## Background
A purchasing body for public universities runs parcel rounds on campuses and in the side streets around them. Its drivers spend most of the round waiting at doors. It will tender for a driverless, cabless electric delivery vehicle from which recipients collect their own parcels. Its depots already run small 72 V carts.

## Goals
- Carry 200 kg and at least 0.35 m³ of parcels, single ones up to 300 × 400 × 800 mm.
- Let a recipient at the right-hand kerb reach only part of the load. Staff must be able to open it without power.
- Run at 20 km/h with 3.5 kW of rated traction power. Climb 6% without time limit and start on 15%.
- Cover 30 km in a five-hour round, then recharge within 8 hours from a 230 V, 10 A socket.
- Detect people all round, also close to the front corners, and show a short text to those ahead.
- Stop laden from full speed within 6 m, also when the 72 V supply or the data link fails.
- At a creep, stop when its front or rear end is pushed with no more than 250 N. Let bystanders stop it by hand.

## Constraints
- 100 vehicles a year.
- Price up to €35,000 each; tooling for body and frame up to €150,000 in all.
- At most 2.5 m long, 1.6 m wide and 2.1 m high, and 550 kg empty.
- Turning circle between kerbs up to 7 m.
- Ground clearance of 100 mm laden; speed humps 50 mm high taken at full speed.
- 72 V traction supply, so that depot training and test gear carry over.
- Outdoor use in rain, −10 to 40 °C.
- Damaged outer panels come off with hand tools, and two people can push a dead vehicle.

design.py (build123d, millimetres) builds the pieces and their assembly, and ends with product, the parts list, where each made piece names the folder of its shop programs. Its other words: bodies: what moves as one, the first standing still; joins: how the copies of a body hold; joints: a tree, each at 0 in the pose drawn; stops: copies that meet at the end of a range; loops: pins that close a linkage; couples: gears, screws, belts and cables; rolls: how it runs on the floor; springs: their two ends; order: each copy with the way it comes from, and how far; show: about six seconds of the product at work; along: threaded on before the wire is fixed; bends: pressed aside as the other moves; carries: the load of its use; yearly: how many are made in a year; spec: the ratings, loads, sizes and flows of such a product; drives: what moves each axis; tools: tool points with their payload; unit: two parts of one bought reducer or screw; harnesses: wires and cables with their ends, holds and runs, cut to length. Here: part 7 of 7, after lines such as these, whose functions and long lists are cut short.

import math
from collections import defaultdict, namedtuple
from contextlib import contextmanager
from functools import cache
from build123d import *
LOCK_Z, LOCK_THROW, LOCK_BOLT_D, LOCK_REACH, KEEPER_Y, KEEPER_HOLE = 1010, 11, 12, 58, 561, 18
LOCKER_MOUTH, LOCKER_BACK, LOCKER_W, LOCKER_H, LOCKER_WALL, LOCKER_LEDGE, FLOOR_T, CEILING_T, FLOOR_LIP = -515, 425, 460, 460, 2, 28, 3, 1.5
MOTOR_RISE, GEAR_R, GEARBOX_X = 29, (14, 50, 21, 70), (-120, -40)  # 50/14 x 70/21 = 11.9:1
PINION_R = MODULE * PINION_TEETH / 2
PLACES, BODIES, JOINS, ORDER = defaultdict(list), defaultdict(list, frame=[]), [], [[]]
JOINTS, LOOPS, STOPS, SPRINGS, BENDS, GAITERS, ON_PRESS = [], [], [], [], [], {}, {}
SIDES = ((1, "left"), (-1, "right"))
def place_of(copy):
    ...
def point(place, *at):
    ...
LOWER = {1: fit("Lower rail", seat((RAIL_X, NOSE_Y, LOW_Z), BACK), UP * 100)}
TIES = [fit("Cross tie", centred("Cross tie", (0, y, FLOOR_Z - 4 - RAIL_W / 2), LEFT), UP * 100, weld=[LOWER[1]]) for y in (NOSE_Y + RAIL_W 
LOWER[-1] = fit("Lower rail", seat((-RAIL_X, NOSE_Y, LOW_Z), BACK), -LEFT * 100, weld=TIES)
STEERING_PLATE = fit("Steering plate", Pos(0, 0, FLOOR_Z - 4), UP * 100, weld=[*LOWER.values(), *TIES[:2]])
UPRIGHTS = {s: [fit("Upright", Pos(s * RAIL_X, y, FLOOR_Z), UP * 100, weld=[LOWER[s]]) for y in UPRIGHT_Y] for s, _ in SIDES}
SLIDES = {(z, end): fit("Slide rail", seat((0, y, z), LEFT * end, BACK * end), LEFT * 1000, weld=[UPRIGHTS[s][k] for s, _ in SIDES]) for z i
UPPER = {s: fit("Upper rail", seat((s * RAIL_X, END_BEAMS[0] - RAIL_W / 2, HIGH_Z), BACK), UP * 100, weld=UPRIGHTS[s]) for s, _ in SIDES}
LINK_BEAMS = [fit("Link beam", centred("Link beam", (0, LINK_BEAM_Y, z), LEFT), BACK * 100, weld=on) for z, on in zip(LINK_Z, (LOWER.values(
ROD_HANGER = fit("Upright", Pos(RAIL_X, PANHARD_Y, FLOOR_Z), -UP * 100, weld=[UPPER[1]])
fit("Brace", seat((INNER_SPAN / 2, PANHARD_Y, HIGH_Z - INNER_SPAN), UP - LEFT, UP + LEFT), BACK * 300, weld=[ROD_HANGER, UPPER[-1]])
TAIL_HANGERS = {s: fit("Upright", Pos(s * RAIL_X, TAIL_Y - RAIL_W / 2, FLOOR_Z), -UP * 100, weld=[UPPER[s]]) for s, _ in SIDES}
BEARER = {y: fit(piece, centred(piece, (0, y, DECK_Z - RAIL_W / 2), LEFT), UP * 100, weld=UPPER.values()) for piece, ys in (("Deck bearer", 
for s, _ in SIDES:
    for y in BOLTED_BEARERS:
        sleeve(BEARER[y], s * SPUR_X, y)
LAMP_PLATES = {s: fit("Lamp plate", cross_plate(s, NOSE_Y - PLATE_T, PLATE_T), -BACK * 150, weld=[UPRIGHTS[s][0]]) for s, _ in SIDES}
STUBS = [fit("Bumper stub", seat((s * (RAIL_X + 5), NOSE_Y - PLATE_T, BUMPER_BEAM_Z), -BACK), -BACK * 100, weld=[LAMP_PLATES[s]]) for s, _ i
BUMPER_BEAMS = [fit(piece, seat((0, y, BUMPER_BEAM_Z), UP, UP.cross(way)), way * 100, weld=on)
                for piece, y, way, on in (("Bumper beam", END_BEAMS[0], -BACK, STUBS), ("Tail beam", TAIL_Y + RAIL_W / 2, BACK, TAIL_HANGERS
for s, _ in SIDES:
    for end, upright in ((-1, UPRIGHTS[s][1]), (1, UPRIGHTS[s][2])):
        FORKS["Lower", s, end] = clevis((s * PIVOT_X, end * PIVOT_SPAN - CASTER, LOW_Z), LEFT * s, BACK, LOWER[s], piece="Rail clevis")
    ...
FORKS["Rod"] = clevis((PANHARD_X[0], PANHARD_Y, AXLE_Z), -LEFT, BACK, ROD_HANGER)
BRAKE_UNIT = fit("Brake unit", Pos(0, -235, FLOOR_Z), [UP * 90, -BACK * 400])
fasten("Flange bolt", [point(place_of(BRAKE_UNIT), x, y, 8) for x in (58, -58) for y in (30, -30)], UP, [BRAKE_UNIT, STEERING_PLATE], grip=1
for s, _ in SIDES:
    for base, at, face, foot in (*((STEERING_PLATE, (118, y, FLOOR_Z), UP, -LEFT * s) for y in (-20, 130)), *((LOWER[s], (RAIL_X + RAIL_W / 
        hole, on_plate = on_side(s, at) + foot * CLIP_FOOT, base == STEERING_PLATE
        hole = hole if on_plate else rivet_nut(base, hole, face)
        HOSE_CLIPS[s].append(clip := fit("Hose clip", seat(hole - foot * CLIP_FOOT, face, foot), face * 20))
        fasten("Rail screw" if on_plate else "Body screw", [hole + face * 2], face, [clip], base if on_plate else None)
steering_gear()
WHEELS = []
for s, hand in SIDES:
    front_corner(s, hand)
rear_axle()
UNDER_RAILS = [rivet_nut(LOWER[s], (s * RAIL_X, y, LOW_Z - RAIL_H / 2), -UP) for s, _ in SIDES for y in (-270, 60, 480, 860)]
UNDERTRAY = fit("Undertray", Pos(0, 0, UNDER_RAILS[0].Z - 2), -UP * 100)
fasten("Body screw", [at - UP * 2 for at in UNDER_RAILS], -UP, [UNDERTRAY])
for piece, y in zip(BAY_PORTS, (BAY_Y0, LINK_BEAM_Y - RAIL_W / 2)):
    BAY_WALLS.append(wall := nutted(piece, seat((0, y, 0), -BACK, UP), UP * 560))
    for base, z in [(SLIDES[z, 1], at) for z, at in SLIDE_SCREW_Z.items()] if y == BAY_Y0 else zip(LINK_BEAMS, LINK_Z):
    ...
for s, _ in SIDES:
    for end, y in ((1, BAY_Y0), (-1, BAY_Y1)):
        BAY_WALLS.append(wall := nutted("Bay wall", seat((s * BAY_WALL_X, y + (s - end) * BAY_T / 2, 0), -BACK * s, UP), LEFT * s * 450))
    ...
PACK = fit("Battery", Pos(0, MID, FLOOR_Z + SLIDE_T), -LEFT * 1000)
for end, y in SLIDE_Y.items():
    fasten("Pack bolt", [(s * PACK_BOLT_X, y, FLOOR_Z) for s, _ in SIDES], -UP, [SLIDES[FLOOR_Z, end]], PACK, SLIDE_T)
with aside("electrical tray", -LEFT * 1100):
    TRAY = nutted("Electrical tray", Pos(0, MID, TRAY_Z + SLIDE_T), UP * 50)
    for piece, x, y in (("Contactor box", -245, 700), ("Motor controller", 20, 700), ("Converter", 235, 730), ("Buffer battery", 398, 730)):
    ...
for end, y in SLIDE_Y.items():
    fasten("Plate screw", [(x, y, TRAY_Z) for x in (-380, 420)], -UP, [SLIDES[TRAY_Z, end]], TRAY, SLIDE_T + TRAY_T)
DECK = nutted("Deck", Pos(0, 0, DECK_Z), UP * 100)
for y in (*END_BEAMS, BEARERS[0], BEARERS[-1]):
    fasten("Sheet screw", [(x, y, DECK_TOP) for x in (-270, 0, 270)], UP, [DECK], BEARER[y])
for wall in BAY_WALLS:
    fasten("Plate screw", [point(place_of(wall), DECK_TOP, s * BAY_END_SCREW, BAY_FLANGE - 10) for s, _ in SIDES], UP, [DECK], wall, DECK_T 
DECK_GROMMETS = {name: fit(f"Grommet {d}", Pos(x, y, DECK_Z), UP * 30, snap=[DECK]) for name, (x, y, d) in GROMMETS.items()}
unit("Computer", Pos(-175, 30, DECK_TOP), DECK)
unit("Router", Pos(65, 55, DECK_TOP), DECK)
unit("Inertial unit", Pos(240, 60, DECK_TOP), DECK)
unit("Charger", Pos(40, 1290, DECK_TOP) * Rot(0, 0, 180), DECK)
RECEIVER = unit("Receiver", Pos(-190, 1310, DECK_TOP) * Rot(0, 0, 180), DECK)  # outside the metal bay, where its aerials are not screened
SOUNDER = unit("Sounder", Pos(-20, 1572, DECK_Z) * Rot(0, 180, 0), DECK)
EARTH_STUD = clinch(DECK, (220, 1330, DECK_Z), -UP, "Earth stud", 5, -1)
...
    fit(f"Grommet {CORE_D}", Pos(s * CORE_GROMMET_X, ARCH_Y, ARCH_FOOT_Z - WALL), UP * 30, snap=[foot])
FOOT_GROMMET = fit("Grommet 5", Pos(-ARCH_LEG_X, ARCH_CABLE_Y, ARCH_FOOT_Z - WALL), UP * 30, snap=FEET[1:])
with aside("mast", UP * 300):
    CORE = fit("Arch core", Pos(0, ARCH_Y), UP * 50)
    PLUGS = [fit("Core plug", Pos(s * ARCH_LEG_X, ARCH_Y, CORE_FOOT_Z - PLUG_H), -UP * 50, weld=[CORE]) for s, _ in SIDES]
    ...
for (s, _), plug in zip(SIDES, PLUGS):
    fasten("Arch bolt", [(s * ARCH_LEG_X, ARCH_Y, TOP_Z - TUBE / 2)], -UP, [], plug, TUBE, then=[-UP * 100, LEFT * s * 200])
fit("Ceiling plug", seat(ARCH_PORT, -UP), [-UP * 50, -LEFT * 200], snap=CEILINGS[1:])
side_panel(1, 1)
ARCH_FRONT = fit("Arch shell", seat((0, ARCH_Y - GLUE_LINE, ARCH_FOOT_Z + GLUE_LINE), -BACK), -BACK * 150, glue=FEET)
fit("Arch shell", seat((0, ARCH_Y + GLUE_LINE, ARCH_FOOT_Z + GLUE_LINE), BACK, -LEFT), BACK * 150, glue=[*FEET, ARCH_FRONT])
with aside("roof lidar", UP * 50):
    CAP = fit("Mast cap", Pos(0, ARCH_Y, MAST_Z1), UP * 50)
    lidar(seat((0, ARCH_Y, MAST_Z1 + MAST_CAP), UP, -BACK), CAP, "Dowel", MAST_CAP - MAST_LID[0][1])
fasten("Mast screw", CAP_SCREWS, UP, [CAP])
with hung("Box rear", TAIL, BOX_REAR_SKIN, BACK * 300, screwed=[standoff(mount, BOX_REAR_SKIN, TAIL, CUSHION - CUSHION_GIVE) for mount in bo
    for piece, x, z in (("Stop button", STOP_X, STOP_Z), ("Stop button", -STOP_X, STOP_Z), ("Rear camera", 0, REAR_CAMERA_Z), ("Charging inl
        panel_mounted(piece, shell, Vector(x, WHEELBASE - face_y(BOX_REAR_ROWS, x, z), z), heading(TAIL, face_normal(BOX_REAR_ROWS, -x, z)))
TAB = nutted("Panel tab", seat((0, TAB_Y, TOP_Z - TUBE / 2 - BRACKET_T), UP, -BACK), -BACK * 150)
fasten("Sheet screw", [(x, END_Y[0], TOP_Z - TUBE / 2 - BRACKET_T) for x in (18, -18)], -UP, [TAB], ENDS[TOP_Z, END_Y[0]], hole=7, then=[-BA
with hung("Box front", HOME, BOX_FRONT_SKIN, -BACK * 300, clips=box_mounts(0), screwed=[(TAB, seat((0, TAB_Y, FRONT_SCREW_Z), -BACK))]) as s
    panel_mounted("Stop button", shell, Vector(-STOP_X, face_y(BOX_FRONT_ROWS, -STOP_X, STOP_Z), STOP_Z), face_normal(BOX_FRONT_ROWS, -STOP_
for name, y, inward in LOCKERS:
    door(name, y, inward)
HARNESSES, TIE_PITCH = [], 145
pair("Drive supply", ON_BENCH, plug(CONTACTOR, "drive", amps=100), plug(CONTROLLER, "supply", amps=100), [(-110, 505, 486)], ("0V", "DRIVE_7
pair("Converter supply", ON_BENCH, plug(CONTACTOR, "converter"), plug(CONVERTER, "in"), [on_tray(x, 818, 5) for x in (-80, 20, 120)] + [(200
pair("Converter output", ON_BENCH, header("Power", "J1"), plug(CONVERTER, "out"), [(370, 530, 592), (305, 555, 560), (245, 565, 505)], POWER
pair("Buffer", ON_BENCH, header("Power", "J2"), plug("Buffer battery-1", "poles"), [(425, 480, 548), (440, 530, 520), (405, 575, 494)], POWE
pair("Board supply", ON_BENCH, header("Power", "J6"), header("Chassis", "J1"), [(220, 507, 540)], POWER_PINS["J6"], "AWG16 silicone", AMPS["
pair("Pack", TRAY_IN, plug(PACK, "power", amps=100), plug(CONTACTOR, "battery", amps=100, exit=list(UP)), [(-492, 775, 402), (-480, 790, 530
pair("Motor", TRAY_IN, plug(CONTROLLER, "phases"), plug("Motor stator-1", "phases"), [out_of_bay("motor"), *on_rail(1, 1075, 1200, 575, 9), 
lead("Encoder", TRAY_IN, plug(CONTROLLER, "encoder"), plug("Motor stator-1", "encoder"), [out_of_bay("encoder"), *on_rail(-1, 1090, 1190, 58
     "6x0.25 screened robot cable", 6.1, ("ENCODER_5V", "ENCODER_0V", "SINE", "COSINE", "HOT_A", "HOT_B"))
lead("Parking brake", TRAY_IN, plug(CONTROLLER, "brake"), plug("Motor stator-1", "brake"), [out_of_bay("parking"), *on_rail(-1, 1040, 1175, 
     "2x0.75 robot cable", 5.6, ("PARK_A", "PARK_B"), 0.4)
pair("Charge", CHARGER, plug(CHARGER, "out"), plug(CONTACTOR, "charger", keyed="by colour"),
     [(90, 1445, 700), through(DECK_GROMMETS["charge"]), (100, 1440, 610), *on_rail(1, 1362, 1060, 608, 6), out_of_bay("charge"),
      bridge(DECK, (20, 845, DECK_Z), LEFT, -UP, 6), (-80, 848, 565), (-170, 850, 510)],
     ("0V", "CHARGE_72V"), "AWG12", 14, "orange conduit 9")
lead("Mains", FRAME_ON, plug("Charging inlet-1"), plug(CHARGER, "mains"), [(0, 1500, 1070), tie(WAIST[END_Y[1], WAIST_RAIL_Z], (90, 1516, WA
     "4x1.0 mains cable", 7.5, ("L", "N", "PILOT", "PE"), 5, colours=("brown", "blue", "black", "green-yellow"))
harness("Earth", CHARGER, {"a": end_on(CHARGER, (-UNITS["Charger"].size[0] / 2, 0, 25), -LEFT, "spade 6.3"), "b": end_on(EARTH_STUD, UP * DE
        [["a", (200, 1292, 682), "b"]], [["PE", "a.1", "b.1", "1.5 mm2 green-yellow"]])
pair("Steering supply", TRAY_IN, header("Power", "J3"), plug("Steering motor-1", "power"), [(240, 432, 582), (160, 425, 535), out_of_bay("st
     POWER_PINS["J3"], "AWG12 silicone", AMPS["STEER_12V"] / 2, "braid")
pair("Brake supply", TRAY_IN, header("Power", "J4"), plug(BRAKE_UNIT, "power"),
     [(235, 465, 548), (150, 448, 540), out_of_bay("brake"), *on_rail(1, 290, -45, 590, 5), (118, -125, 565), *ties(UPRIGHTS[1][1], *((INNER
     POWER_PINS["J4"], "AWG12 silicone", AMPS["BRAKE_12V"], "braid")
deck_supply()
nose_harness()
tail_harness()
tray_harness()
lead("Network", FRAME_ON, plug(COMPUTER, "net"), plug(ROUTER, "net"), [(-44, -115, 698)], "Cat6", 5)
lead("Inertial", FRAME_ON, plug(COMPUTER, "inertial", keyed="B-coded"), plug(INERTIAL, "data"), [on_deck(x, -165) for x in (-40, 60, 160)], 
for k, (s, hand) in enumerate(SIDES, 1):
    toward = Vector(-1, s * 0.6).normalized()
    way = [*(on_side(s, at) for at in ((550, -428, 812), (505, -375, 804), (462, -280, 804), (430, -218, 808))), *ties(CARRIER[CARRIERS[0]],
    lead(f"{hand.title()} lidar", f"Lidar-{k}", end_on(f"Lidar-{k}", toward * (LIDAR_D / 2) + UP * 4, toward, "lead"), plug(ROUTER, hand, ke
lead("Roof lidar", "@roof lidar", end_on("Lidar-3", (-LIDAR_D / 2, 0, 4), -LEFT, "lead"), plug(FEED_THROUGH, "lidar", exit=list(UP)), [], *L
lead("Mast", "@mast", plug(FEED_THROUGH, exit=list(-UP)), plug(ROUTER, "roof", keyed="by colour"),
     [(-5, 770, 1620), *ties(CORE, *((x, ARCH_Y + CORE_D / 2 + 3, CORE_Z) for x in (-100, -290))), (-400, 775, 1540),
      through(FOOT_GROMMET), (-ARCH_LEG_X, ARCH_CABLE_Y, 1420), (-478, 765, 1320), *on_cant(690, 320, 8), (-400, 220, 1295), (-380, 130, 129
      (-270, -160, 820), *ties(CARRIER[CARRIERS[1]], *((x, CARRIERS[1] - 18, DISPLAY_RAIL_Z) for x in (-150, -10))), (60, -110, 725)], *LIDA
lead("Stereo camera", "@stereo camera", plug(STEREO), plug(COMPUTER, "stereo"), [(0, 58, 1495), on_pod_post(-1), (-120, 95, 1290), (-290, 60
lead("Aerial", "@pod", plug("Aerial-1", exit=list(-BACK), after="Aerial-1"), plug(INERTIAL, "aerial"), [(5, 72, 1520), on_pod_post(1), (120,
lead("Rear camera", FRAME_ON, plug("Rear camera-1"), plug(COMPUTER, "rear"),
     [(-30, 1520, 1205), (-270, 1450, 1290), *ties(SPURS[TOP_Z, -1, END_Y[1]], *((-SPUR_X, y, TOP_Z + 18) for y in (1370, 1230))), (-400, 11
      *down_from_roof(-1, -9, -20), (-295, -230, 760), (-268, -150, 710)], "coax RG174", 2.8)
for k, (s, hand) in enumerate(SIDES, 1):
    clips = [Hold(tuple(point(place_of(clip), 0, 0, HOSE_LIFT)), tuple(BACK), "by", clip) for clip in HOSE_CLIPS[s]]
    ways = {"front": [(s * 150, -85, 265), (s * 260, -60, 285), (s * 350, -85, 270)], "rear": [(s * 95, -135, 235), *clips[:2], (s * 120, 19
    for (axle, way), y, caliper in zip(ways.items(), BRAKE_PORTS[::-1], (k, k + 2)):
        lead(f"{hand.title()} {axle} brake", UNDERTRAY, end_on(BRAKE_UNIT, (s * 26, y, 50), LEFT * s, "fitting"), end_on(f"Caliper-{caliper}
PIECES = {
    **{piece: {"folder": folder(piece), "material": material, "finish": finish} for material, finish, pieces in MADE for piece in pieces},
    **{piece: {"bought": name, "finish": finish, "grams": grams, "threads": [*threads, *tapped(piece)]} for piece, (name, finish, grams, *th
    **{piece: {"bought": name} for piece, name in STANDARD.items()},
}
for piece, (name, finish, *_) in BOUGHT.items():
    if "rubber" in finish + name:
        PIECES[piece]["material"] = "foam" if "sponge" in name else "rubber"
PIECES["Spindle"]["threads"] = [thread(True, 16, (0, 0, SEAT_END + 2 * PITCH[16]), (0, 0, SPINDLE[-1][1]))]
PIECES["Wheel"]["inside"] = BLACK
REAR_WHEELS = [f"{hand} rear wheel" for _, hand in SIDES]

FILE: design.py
product = {
    "name": "Driverless delivery vehicle",
    "yearly": 100,
    "pieces": PIECES,
    "bodies": BODIES,
    "joins": JOINS,
    "joints": JOINTS,
    "loops": LOOPS,
    "stops": STOPS,
    "springs": SPRINGS,
    "bends": BENDS,
    "couples": [
        {"follows": "rack", "drive": "steering", "ratio": -math.radians(PINION_R), "between": ["Rack-1", "Pinion-1"]},
        {"follows": REAR_WHEELS[1], "drive": REAR_WHEELS[0], "ratio": 1, "between": ["Half shaft right-1", "Half shaft left-1"], "unit": True},  # in a bend the differential lets the two differ
        {"follows": "layshaft", "drive": REAR_WHEELS[0], "ratio": -GEAR_R[3] / GEAR_R[2], "between": ["Layshaft-1", "Half shaft left-1"], "unit": True},
        {"follows": "rotor", "drive": "layshaft", "ratio": -GEAR_R[1] / GEAR_R[0], "between": ["Input pinion-1", "Layshaft-1"], "unit": True},
    ],
    "drives": [
        # 16 N m up to 2100 rpm (38 at the peak) x 11.9 x 0.9, which the differential shares between both rear wheels
        {"joint": REAR_WHEELS[0], "by": ["Motor stator-1", "Motor rotor-1"], "rated": 171, "peak": 407, "speed": 1270, "brake": True},
        {"joint": "steering", "by": ["Steering motor-1", "Steering output-1"], "rated": 25, "peak": 43, "speed": 150},
        *({"joint": f"{name} bolt", "by": [f"Lock-{k}", f"Lock bolt-{k}"], "rated": 40, "peak": 60, "speed": 30} for k, name in ((1, "front"), (2, "rear"))),
    ],
    "rolls": {"along": [0, -1, 0], "wheels": [[turning, f"Tyre-{k}"] for k, (_, _, turning) in enumerate(WHEELS, 1)], "driven_by": REAR_WHEELS[0]},
    "tools": [{"on": floor, "at": list(point(place_of(floor), (LOCKER_MOUTH + LOCKER_BACK) / 2, 0, FLOOR_T)), "payload_kg": 100} for floor in FLOORS],
    "carries": [{"on": [floor], "newtons": 1000} for floor in FLOORS],
    "harnesses": HARNESSES,
    "order": ORDER[0],
    "show": [
        {"light": True, "seconds": 0.3},
        *({"move": {REAR_WHEELS[0]: turned_by, "steering": steered, **{f"{hand} front damper": bump for _, hand in SIDES}}, "seconds": seconds, "steady": True}
          for turned_by, steered, bump, seconds in ((70, 95, 4, 0.65), (210, -95, 4, 1.3), (280, 0, 4, 0.65), (325, 0, 16, 0.4), (370, 0, 0, 0.4))),
        {"move": {"front bolt": LOCK_THROW, "rear bolt": LOCK_THROW}, "seconds": 0.4},
        {"move": {"front door": 95, "rear door": 95}, "seconds": 1},
        {"move": {"front door": 0, "rear door": 0}, "seconds": 0.8},
        {"move": {"front bolt": 0, "rear bolt": 0}, "seconds": 0.4},
    ],
    "spec": {"grams": 458000, "volts": 72, "watts": 3500},
}
